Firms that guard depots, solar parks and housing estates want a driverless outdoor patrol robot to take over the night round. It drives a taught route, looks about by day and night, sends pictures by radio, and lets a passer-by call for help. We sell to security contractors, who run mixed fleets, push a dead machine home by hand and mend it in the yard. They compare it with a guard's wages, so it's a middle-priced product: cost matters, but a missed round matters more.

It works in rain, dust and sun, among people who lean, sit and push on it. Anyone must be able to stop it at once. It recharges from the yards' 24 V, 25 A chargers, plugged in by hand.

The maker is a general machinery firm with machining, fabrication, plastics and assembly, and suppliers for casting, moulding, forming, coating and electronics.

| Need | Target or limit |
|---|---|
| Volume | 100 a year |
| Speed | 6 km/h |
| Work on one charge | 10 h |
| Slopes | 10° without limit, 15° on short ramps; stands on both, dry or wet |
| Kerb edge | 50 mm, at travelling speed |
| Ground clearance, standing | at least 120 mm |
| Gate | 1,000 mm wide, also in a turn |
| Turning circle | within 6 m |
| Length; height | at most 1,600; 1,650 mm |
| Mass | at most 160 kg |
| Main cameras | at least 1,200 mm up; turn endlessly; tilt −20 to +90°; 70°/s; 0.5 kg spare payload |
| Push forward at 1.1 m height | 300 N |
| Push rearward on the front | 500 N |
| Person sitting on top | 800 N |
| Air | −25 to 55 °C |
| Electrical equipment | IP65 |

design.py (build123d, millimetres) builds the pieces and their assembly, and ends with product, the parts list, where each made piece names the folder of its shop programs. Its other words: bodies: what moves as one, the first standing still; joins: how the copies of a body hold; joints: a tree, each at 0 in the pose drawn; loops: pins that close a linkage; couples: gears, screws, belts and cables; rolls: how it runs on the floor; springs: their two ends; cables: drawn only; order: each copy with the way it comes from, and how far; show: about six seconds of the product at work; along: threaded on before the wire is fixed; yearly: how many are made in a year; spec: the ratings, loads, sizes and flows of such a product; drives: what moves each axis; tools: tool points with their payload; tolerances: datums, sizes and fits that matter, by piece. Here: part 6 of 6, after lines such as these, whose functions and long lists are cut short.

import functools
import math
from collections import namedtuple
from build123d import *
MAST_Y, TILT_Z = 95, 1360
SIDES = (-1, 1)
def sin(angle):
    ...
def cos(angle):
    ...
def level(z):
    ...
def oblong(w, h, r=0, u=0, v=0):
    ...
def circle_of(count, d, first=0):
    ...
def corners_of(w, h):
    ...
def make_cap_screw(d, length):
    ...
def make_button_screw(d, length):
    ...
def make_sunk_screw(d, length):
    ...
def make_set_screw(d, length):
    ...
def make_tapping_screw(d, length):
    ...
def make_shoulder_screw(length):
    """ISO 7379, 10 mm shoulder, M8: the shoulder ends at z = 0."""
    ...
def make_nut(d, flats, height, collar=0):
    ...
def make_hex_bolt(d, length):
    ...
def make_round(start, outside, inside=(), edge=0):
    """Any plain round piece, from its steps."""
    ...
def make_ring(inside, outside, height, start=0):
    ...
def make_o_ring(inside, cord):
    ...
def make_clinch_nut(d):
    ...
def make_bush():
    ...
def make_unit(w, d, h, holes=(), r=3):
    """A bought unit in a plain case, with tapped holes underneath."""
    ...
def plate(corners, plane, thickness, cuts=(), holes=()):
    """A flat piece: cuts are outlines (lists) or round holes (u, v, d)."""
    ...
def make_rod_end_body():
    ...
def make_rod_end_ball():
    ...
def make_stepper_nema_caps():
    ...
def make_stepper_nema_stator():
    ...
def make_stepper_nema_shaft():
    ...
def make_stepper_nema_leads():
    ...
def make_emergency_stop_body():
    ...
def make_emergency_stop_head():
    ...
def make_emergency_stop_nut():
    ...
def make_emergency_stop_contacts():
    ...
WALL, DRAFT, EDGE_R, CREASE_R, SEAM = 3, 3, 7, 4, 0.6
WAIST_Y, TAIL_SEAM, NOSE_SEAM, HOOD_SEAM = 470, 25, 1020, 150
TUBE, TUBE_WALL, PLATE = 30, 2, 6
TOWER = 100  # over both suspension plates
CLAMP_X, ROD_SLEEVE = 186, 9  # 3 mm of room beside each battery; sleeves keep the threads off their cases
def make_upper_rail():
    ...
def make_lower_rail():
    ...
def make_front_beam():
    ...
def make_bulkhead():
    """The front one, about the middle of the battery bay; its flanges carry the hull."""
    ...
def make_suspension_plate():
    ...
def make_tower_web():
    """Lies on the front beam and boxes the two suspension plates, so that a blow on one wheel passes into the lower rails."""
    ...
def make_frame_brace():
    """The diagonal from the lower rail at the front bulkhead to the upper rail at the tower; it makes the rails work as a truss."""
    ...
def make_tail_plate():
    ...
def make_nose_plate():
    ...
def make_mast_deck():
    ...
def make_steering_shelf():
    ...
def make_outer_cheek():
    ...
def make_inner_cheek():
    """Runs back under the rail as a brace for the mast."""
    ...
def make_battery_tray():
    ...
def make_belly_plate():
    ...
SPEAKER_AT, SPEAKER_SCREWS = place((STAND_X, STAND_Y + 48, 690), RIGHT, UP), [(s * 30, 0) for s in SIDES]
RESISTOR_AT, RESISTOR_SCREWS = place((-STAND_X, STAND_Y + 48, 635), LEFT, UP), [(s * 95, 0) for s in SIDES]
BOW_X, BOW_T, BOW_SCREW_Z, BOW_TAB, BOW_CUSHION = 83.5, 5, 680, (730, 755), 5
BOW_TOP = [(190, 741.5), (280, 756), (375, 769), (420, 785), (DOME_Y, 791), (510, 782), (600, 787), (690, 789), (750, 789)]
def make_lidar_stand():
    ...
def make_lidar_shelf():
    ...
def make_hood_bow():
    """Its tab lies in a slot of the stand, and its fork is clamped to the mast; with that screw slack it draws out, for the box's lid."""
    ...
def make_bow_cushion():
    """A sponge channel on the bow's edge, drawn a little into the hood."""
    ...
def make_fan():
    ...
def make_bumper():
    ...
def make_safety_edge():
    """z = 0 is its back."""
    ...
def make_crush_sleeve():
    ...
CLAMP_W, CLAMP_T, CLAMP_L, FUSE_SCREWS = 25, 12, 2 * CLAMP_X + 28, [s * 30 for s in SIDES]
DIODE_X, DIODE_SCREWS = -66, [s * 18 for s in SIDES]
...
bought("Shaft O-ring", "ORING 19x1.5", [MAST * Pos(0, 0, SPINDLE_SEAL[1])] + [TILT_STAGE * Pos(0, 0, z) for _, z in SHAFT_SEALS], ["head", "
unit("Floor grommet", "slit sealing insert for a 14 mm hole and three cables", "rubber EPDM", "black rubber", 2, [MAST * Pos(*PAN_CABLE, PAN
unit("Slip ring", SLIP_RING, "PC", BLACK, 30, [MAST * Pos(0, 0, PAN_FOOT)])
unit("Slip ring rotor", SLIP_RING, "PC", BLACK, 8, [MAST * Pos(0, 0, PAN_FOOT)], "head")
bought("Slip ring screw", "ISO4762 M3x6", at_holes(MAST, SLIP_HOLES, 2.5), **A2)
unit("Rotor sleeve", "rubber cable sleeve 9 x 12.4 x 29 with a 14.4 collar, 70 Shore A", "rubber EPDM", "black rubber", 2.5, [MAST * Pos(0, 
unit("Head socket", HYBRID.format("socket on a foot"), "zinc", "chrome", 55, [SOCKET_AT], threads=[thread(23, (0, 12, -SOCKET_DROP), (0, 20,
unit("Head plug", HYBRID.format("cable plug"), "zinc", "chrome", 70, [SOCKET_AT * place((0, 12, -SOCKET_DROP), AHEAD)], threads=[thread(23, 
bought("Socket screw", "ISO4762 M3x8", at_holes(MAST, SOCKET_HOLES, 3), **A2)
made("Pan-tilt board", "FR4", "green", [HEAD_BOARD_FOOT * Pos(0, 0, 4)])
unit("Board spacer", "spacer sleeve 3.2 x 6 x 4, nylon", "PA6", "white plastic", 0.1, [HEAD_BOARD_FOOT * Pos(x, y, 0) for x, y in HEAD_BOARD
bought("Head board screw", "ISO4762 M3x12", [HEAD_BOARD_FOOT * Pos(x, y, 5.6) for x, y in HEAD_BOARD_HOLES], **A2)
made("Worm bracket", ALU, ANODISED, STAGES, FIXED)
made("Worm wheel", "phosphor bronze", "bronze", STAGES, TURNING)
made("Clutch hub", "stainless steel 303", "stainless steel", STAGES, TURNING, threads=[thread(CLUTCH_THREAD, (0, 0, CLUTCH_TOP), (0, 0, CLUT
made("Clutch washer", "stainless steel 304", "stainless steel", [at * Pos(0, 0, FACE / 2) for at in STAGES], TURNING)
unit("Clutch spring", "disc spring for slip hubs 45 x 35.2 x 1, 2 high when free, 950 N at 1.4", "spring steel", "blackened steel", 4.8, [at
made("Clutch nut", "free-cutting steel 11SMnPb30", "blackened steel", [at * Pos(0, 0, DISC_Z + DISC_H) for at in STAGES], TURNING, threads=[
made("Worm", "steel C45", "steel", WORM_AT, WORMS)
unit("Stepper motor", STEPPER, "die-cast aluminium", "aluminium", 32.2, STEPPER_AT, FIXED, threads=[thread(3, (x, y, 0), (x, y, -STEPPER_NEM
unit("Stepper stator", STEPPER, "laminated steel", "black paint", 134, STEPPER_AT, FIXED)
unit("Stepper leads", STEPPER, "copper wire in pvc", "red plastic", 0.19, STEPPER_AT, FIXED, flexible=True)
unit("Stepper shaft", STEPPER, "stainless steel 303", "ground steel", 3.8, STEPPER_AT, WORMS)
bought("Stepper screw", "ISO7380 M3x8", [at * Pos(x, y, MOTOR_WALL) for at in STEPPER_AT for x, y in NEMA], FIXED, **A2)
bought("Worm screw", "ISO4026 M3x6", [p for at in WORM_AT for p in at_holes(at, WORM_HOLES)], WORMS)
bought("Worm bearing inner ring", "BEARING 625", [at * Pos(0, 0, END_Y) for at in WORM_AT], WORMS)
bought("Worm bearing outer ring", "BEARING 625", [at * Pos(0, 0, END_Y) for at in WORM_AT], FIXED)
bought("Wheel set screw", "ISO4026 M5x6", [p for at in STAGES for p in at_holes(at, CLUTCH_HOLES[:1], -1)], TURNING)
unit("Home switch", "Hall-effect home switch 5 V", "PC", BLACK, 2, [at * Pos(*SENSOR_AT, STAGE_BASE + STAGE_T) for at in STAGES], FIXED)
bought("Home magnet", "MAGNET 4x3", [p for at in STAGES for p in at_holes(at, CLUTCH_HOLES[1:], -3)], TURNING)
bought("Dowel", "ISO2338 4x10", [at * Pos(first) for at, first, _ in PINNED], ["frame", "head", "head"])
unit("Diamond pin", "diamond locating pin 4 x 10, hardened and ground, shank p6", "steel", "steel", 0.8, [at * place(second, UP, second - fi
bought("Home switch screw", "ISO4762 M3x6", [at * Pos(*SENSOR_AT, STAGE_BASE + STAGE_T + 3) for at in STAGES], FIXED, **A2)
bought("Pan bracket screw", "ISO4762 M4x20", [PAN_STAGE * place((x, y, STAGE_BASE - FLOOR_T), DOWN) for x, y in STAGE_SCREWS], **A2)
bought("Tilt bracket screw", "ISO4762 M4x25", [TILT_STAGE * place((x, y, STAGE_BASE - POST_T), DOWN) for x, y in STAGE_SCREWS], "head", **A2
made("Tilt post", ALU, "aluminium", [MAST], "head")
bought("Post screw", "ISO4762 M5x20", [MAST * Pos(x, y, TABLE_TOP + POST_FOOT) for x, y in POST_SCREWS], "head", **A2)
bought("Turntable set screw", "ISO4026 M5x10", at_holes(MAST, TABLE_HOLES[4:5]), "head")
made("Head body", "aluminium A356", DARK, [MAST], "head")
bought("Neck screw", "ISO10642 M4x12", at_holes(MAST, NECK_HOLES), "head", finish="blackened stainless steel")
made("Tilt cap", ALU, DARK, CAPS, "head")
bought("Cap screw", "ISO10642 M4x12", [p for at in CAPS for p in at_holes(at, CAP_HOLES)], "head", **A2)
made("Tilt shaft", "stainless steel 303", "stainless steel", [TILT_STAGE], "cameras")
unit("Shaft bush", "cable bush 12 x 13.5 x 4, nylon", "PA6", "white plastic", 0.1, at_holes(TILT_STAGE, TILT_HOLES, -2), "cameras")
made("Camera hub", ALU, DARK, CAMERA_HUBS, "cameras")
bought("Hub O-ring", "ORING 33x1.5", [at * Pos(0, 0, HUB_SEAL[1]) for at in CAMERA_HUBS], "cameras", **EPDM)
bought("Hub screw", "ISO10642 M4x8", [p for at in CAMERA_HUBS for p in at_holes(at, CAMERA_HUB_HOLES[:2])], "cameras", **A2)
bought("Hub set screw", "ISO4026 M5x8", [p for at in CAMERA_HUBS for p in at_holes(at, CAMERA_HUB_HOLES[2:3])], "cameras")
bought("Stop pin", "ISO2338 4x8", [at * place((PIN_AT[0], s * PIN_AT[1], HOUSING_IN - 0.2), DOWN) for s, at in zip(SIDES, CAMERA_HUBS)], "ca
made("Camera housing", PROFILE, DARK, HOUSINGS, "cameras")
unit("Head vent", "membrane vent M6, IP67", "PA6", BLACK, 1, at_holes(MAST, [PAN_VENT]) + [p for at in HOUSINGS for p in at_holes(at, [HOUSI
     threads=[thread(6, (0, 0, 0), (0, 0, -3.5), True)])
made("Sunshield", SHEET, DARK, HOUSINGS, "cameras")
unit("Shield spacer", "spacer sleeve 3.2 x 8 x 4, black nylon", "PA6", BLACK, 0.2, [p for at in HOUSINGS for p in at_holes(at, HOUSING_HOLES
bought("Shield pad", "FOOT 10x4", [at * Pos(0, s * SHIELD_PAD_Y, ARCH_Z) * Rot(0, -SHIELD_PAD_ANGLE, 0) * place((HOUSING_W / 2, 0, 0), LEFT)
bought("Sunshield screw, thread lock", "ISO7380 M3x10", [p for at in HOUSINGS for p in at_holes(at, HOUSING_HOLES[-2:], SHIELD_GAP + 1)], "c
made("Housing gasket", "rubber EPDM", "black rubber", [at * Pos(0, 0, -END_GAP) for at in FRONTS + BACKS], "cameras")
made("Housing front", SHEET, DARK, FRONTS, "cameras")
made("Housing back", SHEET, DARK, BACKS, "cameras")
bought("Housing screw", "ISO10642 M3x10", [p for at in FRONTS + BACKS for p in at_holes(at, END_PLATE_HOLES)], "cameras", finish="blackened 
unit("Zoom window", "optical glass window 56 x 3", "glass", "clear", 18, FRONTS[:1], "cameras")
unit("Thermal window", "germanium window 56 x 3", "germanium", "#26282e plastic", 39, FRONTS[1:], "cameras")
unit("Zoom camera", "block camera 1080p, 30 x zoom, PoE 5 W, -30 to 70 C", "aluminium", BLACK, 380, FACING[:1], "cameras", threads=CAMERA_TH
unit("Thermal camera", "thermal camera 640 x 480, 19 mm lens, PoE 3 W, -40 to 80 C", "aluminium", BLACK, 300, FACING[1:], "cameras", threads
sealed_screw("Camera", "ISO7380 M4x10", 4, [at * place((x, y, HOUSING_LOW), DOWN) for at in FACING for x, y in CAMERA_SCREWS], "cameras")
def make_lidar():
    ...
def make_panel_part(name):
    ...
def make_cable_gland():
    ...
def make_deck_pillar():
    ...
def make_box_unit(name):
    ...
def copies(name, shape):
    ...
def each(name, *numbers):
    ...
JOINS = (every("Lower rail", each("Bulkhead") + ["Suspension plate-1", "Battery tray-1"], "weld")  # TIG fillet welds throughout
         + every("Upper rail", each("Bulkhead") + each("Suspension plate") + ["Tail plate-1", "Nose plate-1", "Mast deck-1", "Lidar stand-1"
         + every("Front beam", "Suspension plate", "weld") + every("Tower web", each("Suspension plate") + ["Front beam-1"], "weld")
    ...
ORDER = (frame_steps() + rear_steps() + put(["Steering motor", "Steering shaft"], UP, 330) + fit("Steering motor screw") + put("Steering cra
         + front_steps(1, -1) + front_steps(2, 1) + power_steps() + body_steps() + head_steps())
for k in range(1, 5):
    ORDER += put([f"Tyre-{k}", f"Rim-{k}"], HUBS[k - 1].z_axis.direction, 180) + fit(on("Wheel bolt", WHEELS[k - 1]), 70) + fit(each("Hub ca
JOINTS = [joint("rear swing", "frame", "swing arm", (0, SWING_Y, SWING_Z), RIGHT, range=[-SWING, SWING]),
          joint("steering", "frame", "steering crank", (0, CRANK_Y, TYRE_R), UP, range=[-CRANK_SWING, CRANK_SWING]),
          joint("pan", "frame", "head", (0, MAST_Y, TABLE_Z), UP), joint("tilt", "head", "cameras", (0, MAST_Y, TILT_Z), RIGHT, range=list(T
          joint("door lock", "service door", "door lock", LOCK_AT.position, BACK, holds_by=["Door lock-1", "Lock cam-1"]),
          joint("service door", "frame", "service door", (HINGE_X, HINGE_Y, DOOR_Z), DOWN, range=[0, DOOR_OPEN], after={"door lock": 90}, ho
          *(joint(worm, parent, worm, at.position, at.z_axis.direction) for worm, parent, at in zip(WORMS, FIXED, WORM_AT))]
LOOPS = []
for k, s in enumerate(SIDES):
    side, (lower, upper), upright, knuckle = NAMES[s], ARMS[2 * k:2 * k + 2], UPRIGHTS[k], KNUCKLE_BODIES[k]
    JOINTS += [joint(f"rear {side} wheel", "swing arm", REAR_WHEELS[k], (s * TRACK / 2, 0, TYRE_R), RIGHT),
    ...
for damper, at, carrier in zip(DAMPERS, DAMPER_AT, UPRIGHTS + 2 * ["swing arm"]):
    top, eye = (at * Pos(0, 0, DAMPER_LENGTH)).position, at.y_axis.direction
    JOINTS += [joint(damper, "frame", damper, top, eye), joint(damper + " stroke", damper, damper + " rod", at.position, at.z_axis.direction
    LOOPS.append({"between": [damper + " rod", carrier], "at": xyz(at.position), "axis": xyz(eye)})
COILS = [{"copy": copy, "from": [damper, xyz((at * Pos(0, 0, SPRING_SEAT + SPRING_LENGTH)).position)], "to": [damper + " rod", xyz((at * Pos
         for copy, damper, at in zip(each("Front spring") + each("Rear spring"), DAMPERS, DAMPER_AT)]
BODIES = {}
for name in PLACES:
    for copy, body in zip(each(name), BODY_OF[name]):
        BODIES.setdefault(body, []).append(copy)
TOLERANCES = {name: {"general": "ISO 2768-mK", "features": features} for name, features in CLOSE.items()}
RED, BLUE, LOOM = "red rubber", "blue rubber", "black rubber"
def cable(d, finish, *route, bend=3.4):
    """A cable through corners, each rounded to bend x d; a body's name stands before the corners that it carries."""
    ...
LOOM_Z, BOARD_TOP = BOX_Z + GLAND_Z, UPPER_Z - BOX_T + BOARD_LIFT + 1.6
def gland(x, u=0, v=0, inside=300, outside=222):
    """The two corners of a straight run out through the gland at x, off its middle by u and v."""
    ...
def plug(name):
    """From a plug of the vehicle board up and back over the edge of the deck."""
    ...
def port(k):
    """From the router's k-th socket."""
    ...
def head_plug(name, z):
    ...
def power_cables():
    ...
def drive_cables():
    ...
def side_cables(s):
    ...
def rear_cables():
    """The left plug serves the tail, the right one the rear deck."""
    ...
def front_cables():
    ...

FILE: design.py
def mast_cables():
    hole_x, hole_y, foot, rotor = PAN_CABLE[0], MAST_Y + PAN_CABLE[1], PAN_FOOT - SLIP_LENGTH, PAN_FOOT + ROTOR_TOP
    ring = lambda r, angle, z: (r * cos(angle), MAST_Y + r * sin(angle), z)
    bundle = [(0, 0), *circle_of(6, 11)]

    def up(k, x, u, v):
        """Into the mast, and up through both clips as the k-th of their bundle."""
        held = lambda r, z: Vector(ring(r, CLIP_ANGLE, z)) + Vector(bundle[k])
        return [*gland(x, u, v, outside=226), (x / 2 + u, 185, LOOM_Z + v), (x / 2 + u, 135, LOOM_Z + v), held(CLIP_R, 700), held(CLIP_R, 968), held(22, 1010)]
    def service_loop(n):
        """One turn above the ring's cameras to the head's plug: the head lifts by 150 for a hand to undo it."""
        turn = [(-38, 16, 1050), (-38, 16, 1106), (38, 18, 1118), (38, 58, 1130), (HEAD_SOCKET[0], 58, 1148), (HEAD_SOCKET[0], HEAD_SOCKET[1] + 52, PAN_FOOT - SOCKET_DROP)]
        return [(x + 4.6 * n, MAST_Y + y, z - 5 * n) for x, y, z in turn]

    def from_socket(u, v, run, low):
        x, y, z = HEAD_SOCKET[0] + u, MAST_Y + HEAD_SOCKET[1] - 12, PAN_FOOT - SOCKET_DROP + v
        return [(x, y, z), (x, y - run, z), (x, y - run, low)]

    found = [cable(5, LOOM, *plug("head"), *up(0, -24, -4, 0), *service_loop(0)), *(cable(4, BLUE, *port(k), *up(n, -24, 4, 3 * s), *service_loop(s)) for n, k, s in ((1, 5, -1), (2, 10, 1))),
             cable(5, LOOM, *from_socket(-3, 5, 18, 1120), (hole_x, hole_y - 3, 1120), (hole_x, hole_y - 3, 1222), *head_plug("supply", 1222)[::-1]),
             *(cable(4, BLUE, *from_socket(5 + 2.5 * s, -4, 14, 1108), (3 * s, MAST_Y + 3, 1108), (3 * s, MAST_Y + 3, foot)) for s in SIDES),
             cable(4, LOOM, *head_plug("tilt", 1217), (hole_x, hole_y + 3, 1217), (hole_x, hole_y + 3, 1118), (0, MAST_Y - 4, 1118), (0, MAST_Y - 4, foot)),
             cable(2, LOOM, *head_plug("home", 1200), (hole_x - 4.2, hole_y + 1, 1200), (hole_x - 4.2, hole_y + 1, 1122), (-5, MAST_Y - 3, 1122), (-5, MAST_Y - 3, foot)),  # tilt home, fixed side
             cable(3, LOOM, *head_plug("pan", 1212), (-22, 38, 1207), (2.5, 39.8, 1207)),
             cable(2, LOOM, *head_plug("home", 1205), (-22, 63, 1205), (-18, 70, 1189.5), (26, 79, 1189.5), (26, 90, 1189.5)),
             cable(3, LOOM, "head", (0, MAST_Y + 2.6, rotor), (0, MAST_Y + 2.6, 1298), (23, 96, 1300), (23, 72, 1303), (0, 72, 1304.8), (0, 97.5, 1304.8)),  # tilt motor
             cable(2, LOOM, "head", (0, MAST_Y - 3, rotor), (0, MAST_Y - 3, 1296), (-17.5, 88, 1318), (-17.5, 95, 1340), (-17.5, 121, 1340), (-17.5, 121, 1355))]  # tilt home
    for s in SIDES:
        x = TILT_HOLES[0].at[2] + s * 2.5
        found.append(cable(4, BLUE, "head", (s * 2.1, MAST_Y - 0.4, rotor), (s * 2.1, MAST_Y - 0.4, 1296), (x, 62, 1303), (x, 38, 1332), "cameras", (x, 55, TILT_Z), (x, MAST_Y, TILT_Z),
                           *((s * u, MAST_Y + v, TILT_Z) for u, v in ((128, 0), (128, -40), (158, -40), (158, CAMERA_BACK)))))
    for k, (u, v) in enumerate(corners_of(6, 6)):
        found += [cable(4, BLUE, *port(1 + k), *up(3 + k, 24, u, v), ring(28, 90 * k, 1050), ring(28, 90 * k, PORT_Z), ring(57.2, 90 * k, PORT_Z)),
                  cable(4, LOOM, *(ring(r, 90 * k + a, PORT_Z + 8) for r, a in ((57.2, 0), (37, 0), (37, 45), (57.2, 45))), bend=3.1)]
    tip, z = MAST_D / 2 + STOP_SEAT_T - STOP_BACK, MAST_STOP_Z
    found += [cable(4, RED, *plug("stop"), *gland(24, 7, 0, outside=226), (18, 185, LOOM_Z), (18, 135, LOOM_Z), (22, MAST_Y - 4, 640), (22, MAST_Y - 4, z), (tip, MAST_Y - 4, z)),  # the mast's right stop button
              cable(4, RED, *((x, MAST_Y + 4, h) for x, h in ((tip, z), (26, z), (26, z - 40), (-26, z - 40), (-26, z), (-tip, z))))]  # and on to the left one
    return found


CABLES = power_cables() + drive_cables() + side_cables(-1) + side_cables(1) + rear_cables() + front_cables() + mast_cables()

if __name__ == "__main__":
    assembly = Compound(children=[
        *copies("Lower rail", make_lower_rail()),  # Lower rail
        *copies("Upper rail", make_upper_rail()),  # Upper rail
        *copies("Front beam", make_front_beam()),  # Front beam
        *copies("Bulkhead", make_bulkhead()),  # Bulkhead
        *copies("Suspension plate", make_suspension_plate()),  # Suspension plate
        *copies("Tower web", make_tower_web()),  # Tower web
        *copies("Frame brace", make_frame_brace()),  # Frame brace
        *copies("Tail plate", make_tail_plate()),  # Tail plate
        *copies("Nose plate", make_nose_plate()),  # Nose plate
        *copies("Mast deck", make_mast_deck()),  # Mast deck
        *copies("Steering shelf", make_steering_shelf()),  # Steering shelf
        *copies("Battery tray", make_battery_tray()),  # Battery tray
        *copies("Belly plate", make_belly_plate()),  # Belly plate
        *copies("Lidar stand", make_lidar_stand()),  # Lidar stand
        *copies("Lidar shelf", make_lidar_shelf()),  # Lidar shelf
        *copies("Outer cheek", make_outer_cheek()),  # Outer cheek
        *copies("Inner cheek", make_inner_cheek()),  # Inner cheek
        *copies("Belly screw", make_button_screw(6, 16)),  # Belly screw
        *copies("Clinch nut M6", make_clinch_nut(6)),  # Clinch nut M6
        *copies("Clinch nut M5", make_clinch_nut(5)),  # Clinch nut M5
        *copies("Rivet nut", make_round(-14, [(9, 0), (13, 1)], [(6, 1)])),  # Rivet nut
        *copies("Bumper", make_bumper()),  # Bumper
        *copies("Crush sleeve", make_crush_sleeve()),  # Crush sleeve
        *copies("Bumper bolt", make_hex_bolt(8, 50)),  # Bumper bolt
        *copies("Bumper nut", make_nut(8, 13, 6.8, 2.4)),  # Bumper nut
        *copies("Safety edge", make_safety_edge()),  # Safety edge
        *copies("Edge screw", make_button_screw(5, 12)),  # Edge screw
        *copies("Battery", make_battery()),  # Battery
        *copies("Battery pad", make_battery_pad()),  # Battery pad
        *copies("Battery clamp", make_battery_clamp()),  # Battery clamp
        *copies("Clamp rod", make_round(-280, [(6, 0)], edge=0.5)),  # Clamp rod
        *copies("Rod sleeve", make_ring(5.95, ROD_SLEEVE, 240)),  # Rod sleeve
        *copies("Clamp nut", make_nut(6, 10, 5.2, 1.8)),  # Clamp nut
        *copies("Fuse bracket", make_fuse_bracket()),  # Fuse bracket
        *copies("Fuse bracket nut", make_clinch_nut(4)),  # Fuse bracket nut
        *copies("Fuse bracket screw", make_cap_screw(4, 12)),  # Fuse bracket screw
        *copies("Main fuse", make_flanged_unit(74, 40, 22, FUSE_SCREWS)),  # Main fuse
        *copies("Charge diode", make_flanged_unit(46, 30, 20, DIODE_SCREWS)),  # Charge diode
        *copies("Fuse screw", make_cap_screw(4, 12)),  # Fuse screw
        *copies("Terminal boot", make_terminal_boot()),  # Terminal boot
        *copies("Cable saddle", make_cable_saddle()),  # Cable saddle
        *copies("Loudspeaker", make_unit(90, 60, 40, SPEAKER_SCREWS, 8)),  # Loudspeaker
        *copies("Braking resistor", make_unit(215, 60, 30, RESISTOR_SCREWS)),  # Braking resistor
        *copies("Fan", make_fan()),  # Fan
        *copies("Stand screw", make_button_screw(4, 10)),  # Stand screw
        *copies("Harness plug", make_harness_plug()),  # Harness plug
        *copies("Coaxial plug", make_coaxial_plug()),  # Coaxial plug
        *copies("Wishbone", make_wishbone()),  # Wishbone
        *copies("Long sleeve", make_long_sleeve()),  # Long sleeve
        *copies("Short sleeve", make_short_sleeve()),  # Short sleeve
        *copies("Floating sleeve", make_floating_sleeve()),  # Floating sleeve
        *copies("Pivot bush", make_bush()),  # Pivot bush
        *copies("Upright", make_upright()),  # Upright
        *copies("Knuckle", make_knuckle()),  # Knuckle
        *copies("Steering arm", make_steering_arm()),  # Steering arm
        *copies("Stub axle", make_stub_axle()),  # Stub axle
        *copies("Long pivot screw", make_shoulder_screw(TOWER)),  # Long pivot screw
        *copies("Short pivot screw", make_shoulder_screw(UPRIGHT_W)),  # Short pivot screw
        *copies("Kingpin", make_shoulder_screw(KINGPIN_LENGTH)),  # Kingpin
        *copies("Pivot nut", make_nut(8, 13, 6.8, 2.4)),  # Pivot nut
        *copies("Damper body", make_damper_body()),  # Damper body
        *copies("Preload ring", make_ring(36, SPRING_D + 2, 8)),  # Preload ring
        *copies("Damper rod", make_damper_rod()),  # Damper rod
        *copies("Bump stop", make_ring(*BUMP_STOP)),  # Bump stop
        *copies("Front spring", make_front_spring()),  # Front spring
        *copies("Rear spring", make_rear_spring()),  # Rear spring
        *copies("Damper spacer", make_damper_spacer()),  # Damper spacer
        *copies("Front hub", make_front_hub()),  # Front hub
        *copies("Hub spacer", make_hub_spacer()),  # Hub spacer
        *copies("Hub bearing inner ring", make_hub_bearing(False)),  # Hub bearing inner ring
        *copies("Hub bearing outer ring", make_hub_bearing(True)),  # Hub bearing outer ring
        *copies("Rear hub", make_rear_hub()),  # Rear hub
        *copies("Axle washer", make_ring(17, 28, 2.5)),  # Axle washer
        *copies("Axle nut", make_nut(16, 24, 14.8, 4.8)),  # Axle nut
        *copies("Tyre", make_tyre()),  # Tyre
        *copies("Rim", make_rim()),  # Rim
        *copies("Hub cap", make_hub_cap()),  # Hub cap
        *copies("Wheel bolt", make_hex_bolt(10, 20)),  # Wheel bolt
        *copies("Steering motor", make_steering_gear_motor()),  # Steering motor
        *copies("Steering shaft", make_steering_shaft()),  # Steering shaft
        *copies("Steering motor screw", make_cap_screw(5, 14)),  # Steering motor screw
        *copies("Steering crank", make_steering_crank()),  # Steering crank
        *copies("Crank washer", make_ring(5.3, 20, 2)),  # Crank washer
        *copies("Crank screw, thread lock", make_cap_screw(5, 12)),  # Crank screw, thread lock
        *copies("Tie rod", make_tie_rod()),  # Tie rod
        *copies("Rod end", make_rod_end_body()),  # Rod end
        *copies("Rod end ball", make_rod_end_ball()),  # Rod end ball
        *copies("Jam nut", make_nut(8, 13, 4)),  # Jam nut
        *copies("Ball washer", make_ring(8.4, 16, 1.6)),  # Ball washer
        *copies("Ball screw", make_cap_screw(8, 35)),  # Ball screw
        *copies("Ball nut", make_nut(8, 13, 6.8, 2.4)),  # Ball nut
        *copies("Trailing arm", make_trailing_arm()),  # Trailing arm
        *copies("Cross tube", make_cross_tube()),  # Cross tube
        *copies("Damper lug", make_damper_lug()),  # Damper lug
        *copies("Transaxle case", make_transaxle_case()),  # Transaxle case
        *copies("Drive motor", make_round(0, [(110, 14), (108, 150)], edge=2)),  # Drive motor
        *copies("Drive brake", make_drive_brake()),  # Drive brake
        *copies("Drive encoder", make_round(190, [(44, 210)], edge=2)),  # Drive encoder
        *copies("Half shaft", make_half_shaft()),  # Half shaft
        *copies("Axle bolt", make_hex_bolt(10, 30)),  # Axle bolt
        *copies("Axle bolt nut", make_nut(10, 16, 8.4, 3)),  # Axle bolt nut
        *copies("Rubber mount", make_round(-14, [(6, 0), (20, 20)], [(0, 12), (6, 20)])),  # Rubber mount
        *copies("Electronics box", make_electronics_box()),  # Electronics box
        *copies("Box corner", make_box_corner()),  # Box corner
        *copies("Box rim", make_box_rim()),  # Box rim
        *copies("Mount screw, thread lock", make_cap_screw(6, 10)),  # Mount screw, thread lock
        *copies("Mount washer", make_ring(6.7, 11, 1)),  # Mount washer
        *copies("Clinch nut M4", make_clinch_nut(4)),  # Clinch nut M4
        *copies("Box gasket", make_box_gasket()),  # Box gasket
        *copies("Lid spacer", make_ring(4.3, 8, LID_GAP)),  # Lid spacer
        *copies("Box lid", make_box_lid()),  # Box lid
        *copies("Lid screw", make_cap_screw(4, 12)),  # Lid screw
        *copies("Cable gland", make_cable_gland()),  # Cable gland
        *copies("Gland nut", make_nut(25, 32, 6)),  # Gland nut
        *copies("Box vent", make_round(-10, [(12, 0), (17, 8)], edge=1)),  # Box vent
        *copies("Vent nut", make_nut(12, 17, 5)),  # Vent nut
        *copies("Deck pillar", make_deck_pillar()),  # Deck pillar
        *copies("Electronics deck", make_electronics_deck()),  # Electronics deck
        *copies("Drive controller", make_box_unit("Drive controller")),  # Drive controller
        *copies("Contactor", make_box_unit("Contactor")),  # Contactor
        *copies("Fuse block", make_box_unit("Fuse block")),  # Fuse block
        *copies("Converter", make_box_unit("Converter")),  # Converter
        *copies("Steering driver", make_box_unit("Steering driver")),  # Steering driver
        *copies("Navigation computer", make_computer()),  # Navigation computer
        *copies("Video computer", make_computer()),  # Video computer
        *copies("Computer stud", make_round(0, [(4, 14)], edge=0.3)),  # Computer stud
        *copies("Computer nut", make_nut(4, 7, 3.2, 1.8)),  # Computer nut
        *copies("Radio router", make_router()),  # Radio router
        *copies("Inertial unit", make_box_unit("Inertial unit")),  # Inertial unit
        *copies("Heat sink", make_heat_sink()),  # Heat sink
        *copies("Sink screw, thread lock", make_button_screw(4, 10)),  # Sink screw, thread lock
        *copies("Sink washer", make_ring(4.5, 7, 1)),  # Sink washer
        *copies("Floor screw, thread lock", make_button_screw(4, 8)),  # Floor screw, thread lock
        *copies("Floor washer", make_ring(4.5, 7, 1)),  # Floor washer
        *copies("Unit screw, thread lock", make_button_screw(4, 8)),  # Unit screw, thread lock
        *copies("Pillar screw, thread lock", make_button_screw(4, 8)),  # Pillar screw, thread lock
        *copies("Board standoff", make_ring(3, 4.2, 8)),  # Board standoff
        *copies("Vehicle board", make_vehicle_board()),  # Vehicle board
        *copies("Board screw", make_cap_screw(3, 8)),  # Board screw
        *copies("Right hull side", make_right_hull_side()),  # Right hull side
        *copies("Left hull side", make_left_hull_side()),  # Left hull side
        *copies("Tail", make_tail()),  # Tail
        *copies("Nose", make_nose()),  # Nose
        *copies("Hood", make_hood()),  # Hood
        *copies("Rear deck", make_rear_deck()),  # Rear deck
        *copies("Right well liner", make_right_well_liner()),  # Right well liner
        *copies("Left well liner", make_left_well_liner()),  # Left well liner
        *copies("Liner screw", make_button_screw(5, 8)),  # Liner screw
        *copies("Side ledge", make_side_ledge()),  # Side ledge
        *copies("Tail ledge", make_tail_ledge()),  # Tail ledge
        *copies("Nose ledge", make_nose_ledge()),  # Nose ledge
        *copies("Hood landing", make_hood_landing()),  # Hood landing
        *copies("Deck landing", make_deck_landing()),  # Deck landing
        *copies("Hood seal", make_brim_seal(HOOD_SEAM + SEAM, 1300)),  # Hood seal
        *copies("Deck seal", make_brim_seal(-300, HOOD_SEAM)),  # Deck seal
        *copies("Seam tape", make_seam_tape()),  # Seam tape
        *copies("Tail tongue", make_tail_tongue()),  # Tail tongue
        *copies("Nose tongue", make_nose_tongue()),  # Nose tongue
        *copies("Side panel", make_side_panel()),  # Side panel
        *copies("Panel peg", make_panel_peg()),  # Panel peg
        *copies("Peg grommet", make_round(-WALL - 2, [(13.4, -WALL), (12, 0), (17, 2)], [(8, 2)], 0.6)),  # Peg grommet
        *copies("Hull screw", make_button_screw(6, 16)),  # Hull screw
        *copies("Hull washer", make_ring(6.4, 18, 1.6)),  # Hull washer
        *copies("Tail screw", make_button_screw(5, 12)),  # Tail screw
        *copies("Tail washer", make_ring(5.3, 15, 1.2)),  # Tail washer
        *copies("Nose screw", make_button_screw(5, 12)),  # Nose screw
        *copies("Nose washer", make_ring(5.3, 15, 1.2)),  # Nose washer
        *copies("Chevron lens", make_chevron_lens()),  # Chevron lens
        *copies("Red lens", make_red_lens()),  # Red lens
        *copies("Lamp module", make_unit(80, 16, 6)),  # Lamp module
        *copies("Ultrasonic sensor", make_sonar()),  # Ultrasonic sensor
        *copies("Sonar pod", make_sonar_pod()),  # Sonar pod
        *copies("Display bezel", make_display_bezel()),  # Display bezel
        *copies("Display glass", plate(oblong(66, 42), level(2), 1)),  # Display glass
        *copies("Service door", make_service_door()),  # Service door
        *copies("Door hinge", make_door_hinge()),  # Door hinge
        *copies("Hinge pin", make_round(0, [HINGE_PIN], edge=0.3)),  # Hinge pin
        *copies("Door lock", make_door_lock()),  # Door lock
        *copies("Lock cam", make_lock_cam()),  # Lock cam
        *copies("Power button", make_panel_part("Power button")),  # Power button
        *copies("Microphone", make_panel_part("Microphone")),  # Microphone
        *copies("Isolator switch", make_panel_part("Isolator switch")),  # Isolator switch
        *copies("Charging socket", make_panel_part("Charging socket")),  # Charging socket
        *copies("Brake release", make_panel_part("Brake release")),  # Brake release
        *copies("Headlamp", make_panel_part("Headlamp")),  # Headlamp
        *copies("Call button", make_panel_part("Call button")),  # Call button
        *copies("Intercom camera", make_panel_part("Intercom camera")),  # Intercom camera
        *copies("Intercom speaker", make_panel_part("Intercom speaker")),  # Intercom speaker
        *copies("Mast stop button", make_panel_part("Mast stop button")),  # Mast stop button
        *copies("Hood stop button", make_panel_part("Hood stop button")),  # Hood stop button
        *copies("Panel nut M12", make_nut(12, 15, 4)),  # Panel nut M12
        *copies("Panel nut M22", make_nut(22, 26, 4)),  # Panel nut M22
        *copies("Stop riser", make_stop_riser()),  # Stop riser
        *copies("Stop button", make_emergency_stop_body()),  # Stop button
        *copies("Stop button head", make_emergency_stop_head()),  # Stop button head
        *copies("Stop button nut", make_emergency_stop_nut()),  # Stop button nut
        *copies("Stop button contacts", make_emergency_stop_contacts()),  # Stop button contacts
        *copies("Stop boot", make_stop_boot()),  # Stop boot
        *copies("Call bezel", make_call_bezel()),  # Call bezel
        *copies("Hood leg", make_hood_leg()),  # Hood leg
        *copies("Deck post", make_deck_post()),  # Deck post
        *copies("Insert", make_ring(6, 7, 10, -10)),  # Insert
        *copies("Hood screw", make_button_screw(6, 16)),  # Hood screw
        *copies("Hood washer", make_ring(6.4, 18, 1.6)),  # Hood washer
        *copies("Deck screw", make_button_screw(6, 16)),  # Deck screw
        *copies("Right hood insert", make_right_hood_insert()),  # Right hood insert
        *copies("Left hood insert", make_left_hood_insert()),  # Left hood insert
        *copies("Fin", make_fin()),  # Fin
        *copies("Fin cover", make_fin_cover()),  # Fin cover
        *copies("Fin cover screw", make_tapping_screw(2.9, 9.5)),  # Fin cover screw
        *copies("Fin screw", make_tapping_screw(4.2, 13)),  # Fin screw

        *copies("Lidar wedge", make_lidar_wedge()),  # Lidar wedge
        *copies("Wedge screw", make_tapping_screw(4.2, 19)),  # Wedge screw
        *copies("Lidar grommet", make_round(-PLATE - 2, [(15.4, -PLATE), (14, 0), (19, 2)], [(6, 2)], 0.6)),  # Lidar grommet
        *copies("Hood cushion", make_hood_cushion()),  # Hood cushion
        *copies("Lidar", make_lidar()),  # Lidar
        *copies("Lidar screw", make_cap_screw(6, 16)),  # Lidar screw
        *copies("Lidar washer", make_ring(6.4, 18, 1.6)),  # Lidar washer
        *copies("Satellite antenna", make_dome()),  # Satellite antenna
        *copies("Dome gasket", make_ring(130, 154, DOME_GASKET)),  # Dome gasket
        *copies("Radio antenna", make_aerial()),  # Radio antenna
        *copies("Antenna base", make_aerial_base()),  # Antenna base
        *copies("Antenna washer", make_ring(17, 50, 3)),  # Antenna washer
        *copies("Antenna plate", make_antenna_plate()),  # Antenna plate
        *copies("Antenna nut", make_nut(STUD_D, 23.8, 9.5)),  # Antenna nut
        *copies("Mast", make_mast()),  # Mast
        *copies("Mast foot", make_mast_foot()),  # Mast foot
        *copies("Mast cap", make_mast_cap()),  # Mast cap
        *copies("Cable clip", make_cable_clip()),  # Cable clip
        *copies("Clip screw", make_tapping_screw(4.2, 13)),  # Clip screw
        *copies("Mast grommet", make_ring(44, 48, 11, -11)),  # Mast grommet
        *copies("Stop seat", make_stop_seat()),  # Stop seat
        *copies("Stop backing", make_stop_backing()),  # Stop backing
        *copies("Mast bolt", make_cap_screw(8, 25)),  # Mast bolt
        *copies("Mast nut", make_nut(8, 13, 6.8, 2.4)),  # Mast nut
        *copies("Hood bow", make_hood_bow()),  # Hood bow
        *copies("Bow cushion", make_bow_cushion()),  # Bow cushion
        *copies("Bow washer", make_ring(6.4, 12, 1.6)),  # Bow washer
        *copies("Bow screw", make_hex_bolt(6, 20)),  # Bow screw
        *copies("Mast collar", make_mast_collar()),  # Mast collar
        *copies("Collar screw", make_set_screw(6, 12)),  # Collar screw
        *copies("Collar seal", make_round(0, [(174, 6)], [(MAST_D - 2, 6)], 1.5)),  # Collar seal
        *copies("Camera ring", make_camera_ring()),  # Camera ring
        *copies("Ring flange", make_ring_flange()),  # Ring flange
        *copies("Ring gusset", make_ring_gusset()),  # Ring gusset
        *copies("Ring screw", make_cap_screw(6, 20)),  # Ring screw
        *copies("Port camera", make_port_camera()),  # Port camera
        *copies("Port lamp", make_round(-26, [(PORT_D, -2), (20, 0)], edge=1)),  # Port lamp
        *copies("Pan floor", make_pan_floor()),  # Pan floor
        *copies("Head washer", make_ring(8.4, 16, 1.6)),  # Head washer
        *copies("Head bolt", make_cap_screw(8, 30)),  # Head bolt
        *copies("Pan tube", make_pan_tube()),  # Pan tube
        *copies("Pan deck", make_pan_deck()),  # Pan deck
        *copies("Tie screw", make_cap_screw(5, 70)),  # Tie screw
        *copies("Pan spindle", make_pan_spindle()),  # Pan spindle
        *copies("Turntable", make_turntable()),  # Turntable
        *copies("Head bearing inner ring", make_head_bearing(False)),  # Head bearing inner ring
        *copies("Head bearing outer ring", make_head_bearing(True)),  # Head bearing outer ring
        *copies("Wave spring", make_ring(*WAVE, WAVE_GAP)),  # Wave spring
        *copies("Bearing shim", make_ring(*WAVE, WAVE_GAP)),  # Bearing shim
        *copies("Lip seal", make_round(0, [(SEAL_D, SEAL_W)], [(31, 4), (SEAL_TRACK, 5), (27, SEAL_W)])),  # Lip seal
        *copies("Foot O-ring", make_o_ring(159, 1.5)),  # Foot O-ring
        *copies("Deck O-ring", make_o_ring(155, 1.5)),  # Deck O-ring
        *copies("Neck O-ring", make_o_ring(144, 1.5)),  # Neck O-ring
        *copies("Cap O-ring", make_o_ring(81, 1.5)),  # Cap O-ring
        *copies("Shaft O-ring", make_o_ring(19, 1.5)),  # Shaft O-ring
        *copies("Floor grommet", make_floor_grommet()),  # Floor grommet
        *copies("Slip ring", make_slip_ring()),  # Slip ring
        *copies("Slip ring rotor", make_round(-19.9, [(8, 0.5), (ROTOR_D, ROTOR_TOP)])),  # Slip ring rotor
        *copies("Slip ring screw", make_cap_screw(3, 6)),  # Slip ring screw
        *copies("Rotor sleeve", make_rotor_sleeve()),  # Rotor sleeve
        *copies("Head socket", make_head_socket()),  # Head socket
        *copies("Head plug", make_round(0, [(27, 16), (22, 40)], [(23, 10), (0, 40)], 0.5)),  # Head plug
        *copies("Socket screw", make_cap_screw(3, 8)),  # Socket screw
        *copies("Pan-tilt board", make_pan_tilt_board()),  # Pan-tilt board
        *copies("Board spacer", make_ring(3.2, 6, 4)),  # Board spacer
        *copies("Head board screw", make_cap_screw(3, 12)),  # Head board screw
        *copies("Worm bracket", make_worm_bracket()),  # Worm bracket
        *copies("Worm wheel", make_worm_wheel()),  # Worm wheel
        *copies("Clutch hub", make_clutch_hub()),  # Clutch hub
        *copies("Clutch washer", make_clutch_washer()),  # Clutch washer
        *copies("Clutch spring", make_clutch_spring()),  # Clutch spring
        *copies("Clutch nut", make_clutch_nut()),  # Clutch nut
        *copies("Worm", make_worm()),  # Worm
        *copies("Stepper motor", make_stepper_nema_caps()),  # Stepper motor
        *copies("Stepper stator", make_stepper_nema_stator()),  # Stepper stator
        *copies("Stepper leads", make_stepper_nema_leads()),  # Stepper leads
        *copies("Stepper shaft", make_stepper_nema_shaft()),  # Stepper shaft
        *copies("Stepper screw", make_button_screw(3, 8)),  # Stepper screw
        *copies("Worm screw", make_set_screw(3, 6)),  # Worm screw
        *copies("Worm bearing inner ring", make_ring(5, 8.5, 5)),  # Worm bearing inner ring
        *copies("Worm bearing outer ring", make_ring(8.6, 16, 5)),  # Worm bearing outer ring
        *copies("Wheel set screw", make_set_screw(5, 6)),  # Wheel set screw
        *copies("Home switch", make_home_switch()),  # Home switch
        *copies("Home magnet", make_round(0, [(4, 3)])),  # Home magnet
        *copies("Dowel", make_round(0, [(DOWEL, DOWEL_L)], edge=0.4)),  # Dowel
        *copies("Diamond pin", make_diamond_pin()),  # Diamond pin
        *copies("Home switch screw", make_cap_screw(3, 6)),  # Home switch screw
        *copies("Pan bracket screw", make_cap_screw(4, 20)),  # Pan bracket screw
        *copies("Tilt bracket screw", make_cap_screw(4, 25)),  # Tilt bracket screw
        *copies("Tilt post", make_tilt_post()),  # Tilt post
        *copies("Post screw", make_cap_screw(5, 20)),  # Post screw
        *copies("Turntable set screw", make_set_screw(5, 10)),  # Turntable set screw
        *copies("Head body", make_head_body()),  # Head body
        *copies("Neck screw", make_sunk_screw(4, 12)),  # Neck screw
        *copies("Tilt cap", make_tilt_cap()),  # Tilt cap
        *copies("Cap screw", make_sunk_screw(4, 12)),  # Cap screw
        *copies("Tilt shaft", make_tilt_shaft()),  # Tilt shaft
        *copies("Shaft bush", make_ring(12, 13.45, 4, -4)),  # Shaft bush
        *copies("Camera hub", make_camera_hub()),  # Camera hub
        *copies("Hub O-ring", make_o_ring(33, 1.5)),  # Hub O-ring
        *copies("Hub screw", make_sunk_screw(4, 8)),  # Hub screw
        *copies("Hub set screw", make_set_screw(5, 8)),  # Hub set screw
        *copies("Stop pin", make_round(0, [(4, 8)], edge=0.4)),  # Stop pin
        *copies("Camera housing", make_camera_housing()),  # Camera housing
        *copies("Head vent", make_round(-3.5, [(6, 0), (11, 5)], edge=0.5)),  # Head vent
        *copies("Sunshield", make_sunshield()),  # Sunshield
        *copies("Shield spacer", make_ring(3.2, 8, SHIELD_GAP)),  # Shield spacer
        *copies("Shield pad", lathe_piece([(0, -SHIELD_GAP), (4.2, -SHIELD_GAP), (5, 0), (0, 0)])),  # Shield pad
        *copies("Sunshield screw, thread lock", make_button_screw(3, 10)),  # Sunshield screw, thread lock
        *copies("Housing gasket", make_housing_gasket()),  # Housing gasket
        *copies("Housing front", make_housing_front()),  # Housing front
        *copies("Housing back", make_housing_back()),  # Housing back
        *copies("Housing screw", make_sunk_screw(3, 10)),  # Housing screw
        *copies("Zoom window", make_round(0.5, [(WINDOW_D, 3.5)])),  # Zoom window
        *copies("Thermal window", make_round(0.5, [(WINDOW_D, 3.5)])),  # Thermal window
        *copies("Zoom camera", make_head_camera(50, 60, 48)),  # Zoom camera
        *copies("Thermal camera", make_head_camera(46, 46, 40)),  # Thermal camera
        *copies("Camera screw, thread lock", make_button_screw(4, 10)),  # Camera screw, thread lock
        *copies("Camera washer", make_ring(4.5, 7, 1)),  # Camera washer
    ])

product = {
    "name": "Outdoor security patrol robot",
    "yearly": 100,
    "pieces": PIECES,
    "bodies": BODIES,
    "joins": JOINS,
    "joints": JOINTS,
    "loops": LOOPS,
    "springs": COILS,
    "couples": [{"follows": f"{axis} worm", "drive": axis, "ratio": -TEETH, "between": [f"Worm-{k}", f"Worm wheel-{k}"]} for k, axis in ((1, "pan"), (2, "tilt"))],
    "rolls": {"along": [0, 1, 0], "wheels": [[wheel, f"Tyre-{k + 1}"] for k, wheel in enumerate(WHEELS)]},
    # The brake could hold 117 at each, so the rear tyres' grip decides: nose down it holds on 15 degrees dry, and 12 wet.
    # Head: 0.14 N m at 580 rpm through 50:1; the worm runs in grease on bronze, at friction 0.08 and 45% efficiency.
    "drives": [*({"joint": wheel, "by": ["Transaxle case-1", f"Half shaft-{k + 1}"], "rated": 33.6, "peak": 70, "speed": 455, "brake": True} for k, wheel in enumerate(REAR_WHEELS)),
               {"joint": "steering", "by": ["Steering motor-1", "Steering shaft-1"], "rated": 30, "peak": 50, "speed": 60},
               *({"joint": axis, "by": [f"Stepper motor-{k}", f"Stepper shaft-{k}"], "rated": 3, "peak": 3.6, "speed": 70} for k, axis in ((1, "pan"), (2, "tilt")))],
    "tools": [{"on": "Zoom camera-1", "at": [-HOUSING_X, MAST_Y + 90, TILT_Z], "payload_kg": 0.5}],
    "tolerances": TOLERANCES,
    "cables": CABLES,
    "order": ORDER,
    "show": [{"move": {"roll": 600, "pan": 60}, "seconds": 1.5}, {"move": {"steering": 25, "pan": 180, "tilt": 45}, "seconds": 1.5},
             {"move": {"steering": -25, "pan": 300, "tilt": -15}, "seconds": 1.5}, {"light": True, "move": {"steering": 0, "roll": 1200, "pan": 360, "tilt": 0}, "seconds": 1.5}],
    # IP65 is the rating of the box, the head, the batteries and each electric unit outside them; the hull sheds rain, and is open below.
    "spec": {"grams": 133000, "size": [790, 1405, 1442], "ip": 65, "volts": 24, "watts": 200, "run_hours": 10, "use": "vehicle, outdoor", "celsius": [-25, 55],
             "loads": [{"on": "Camera ring-1", "newtons": 300, "way": [0, 1, 0]}, {"on": "Bumper-1", "newtons": 500, "way": [0, -1, 0]},
                       *({"on": bow, "newtons": 400, "way": [0, 0, -1], "at": [s * BOW_X, *BOW_TOP[4]]} for s, bow in zip(SIDES, each("Hood bow")))]},
}
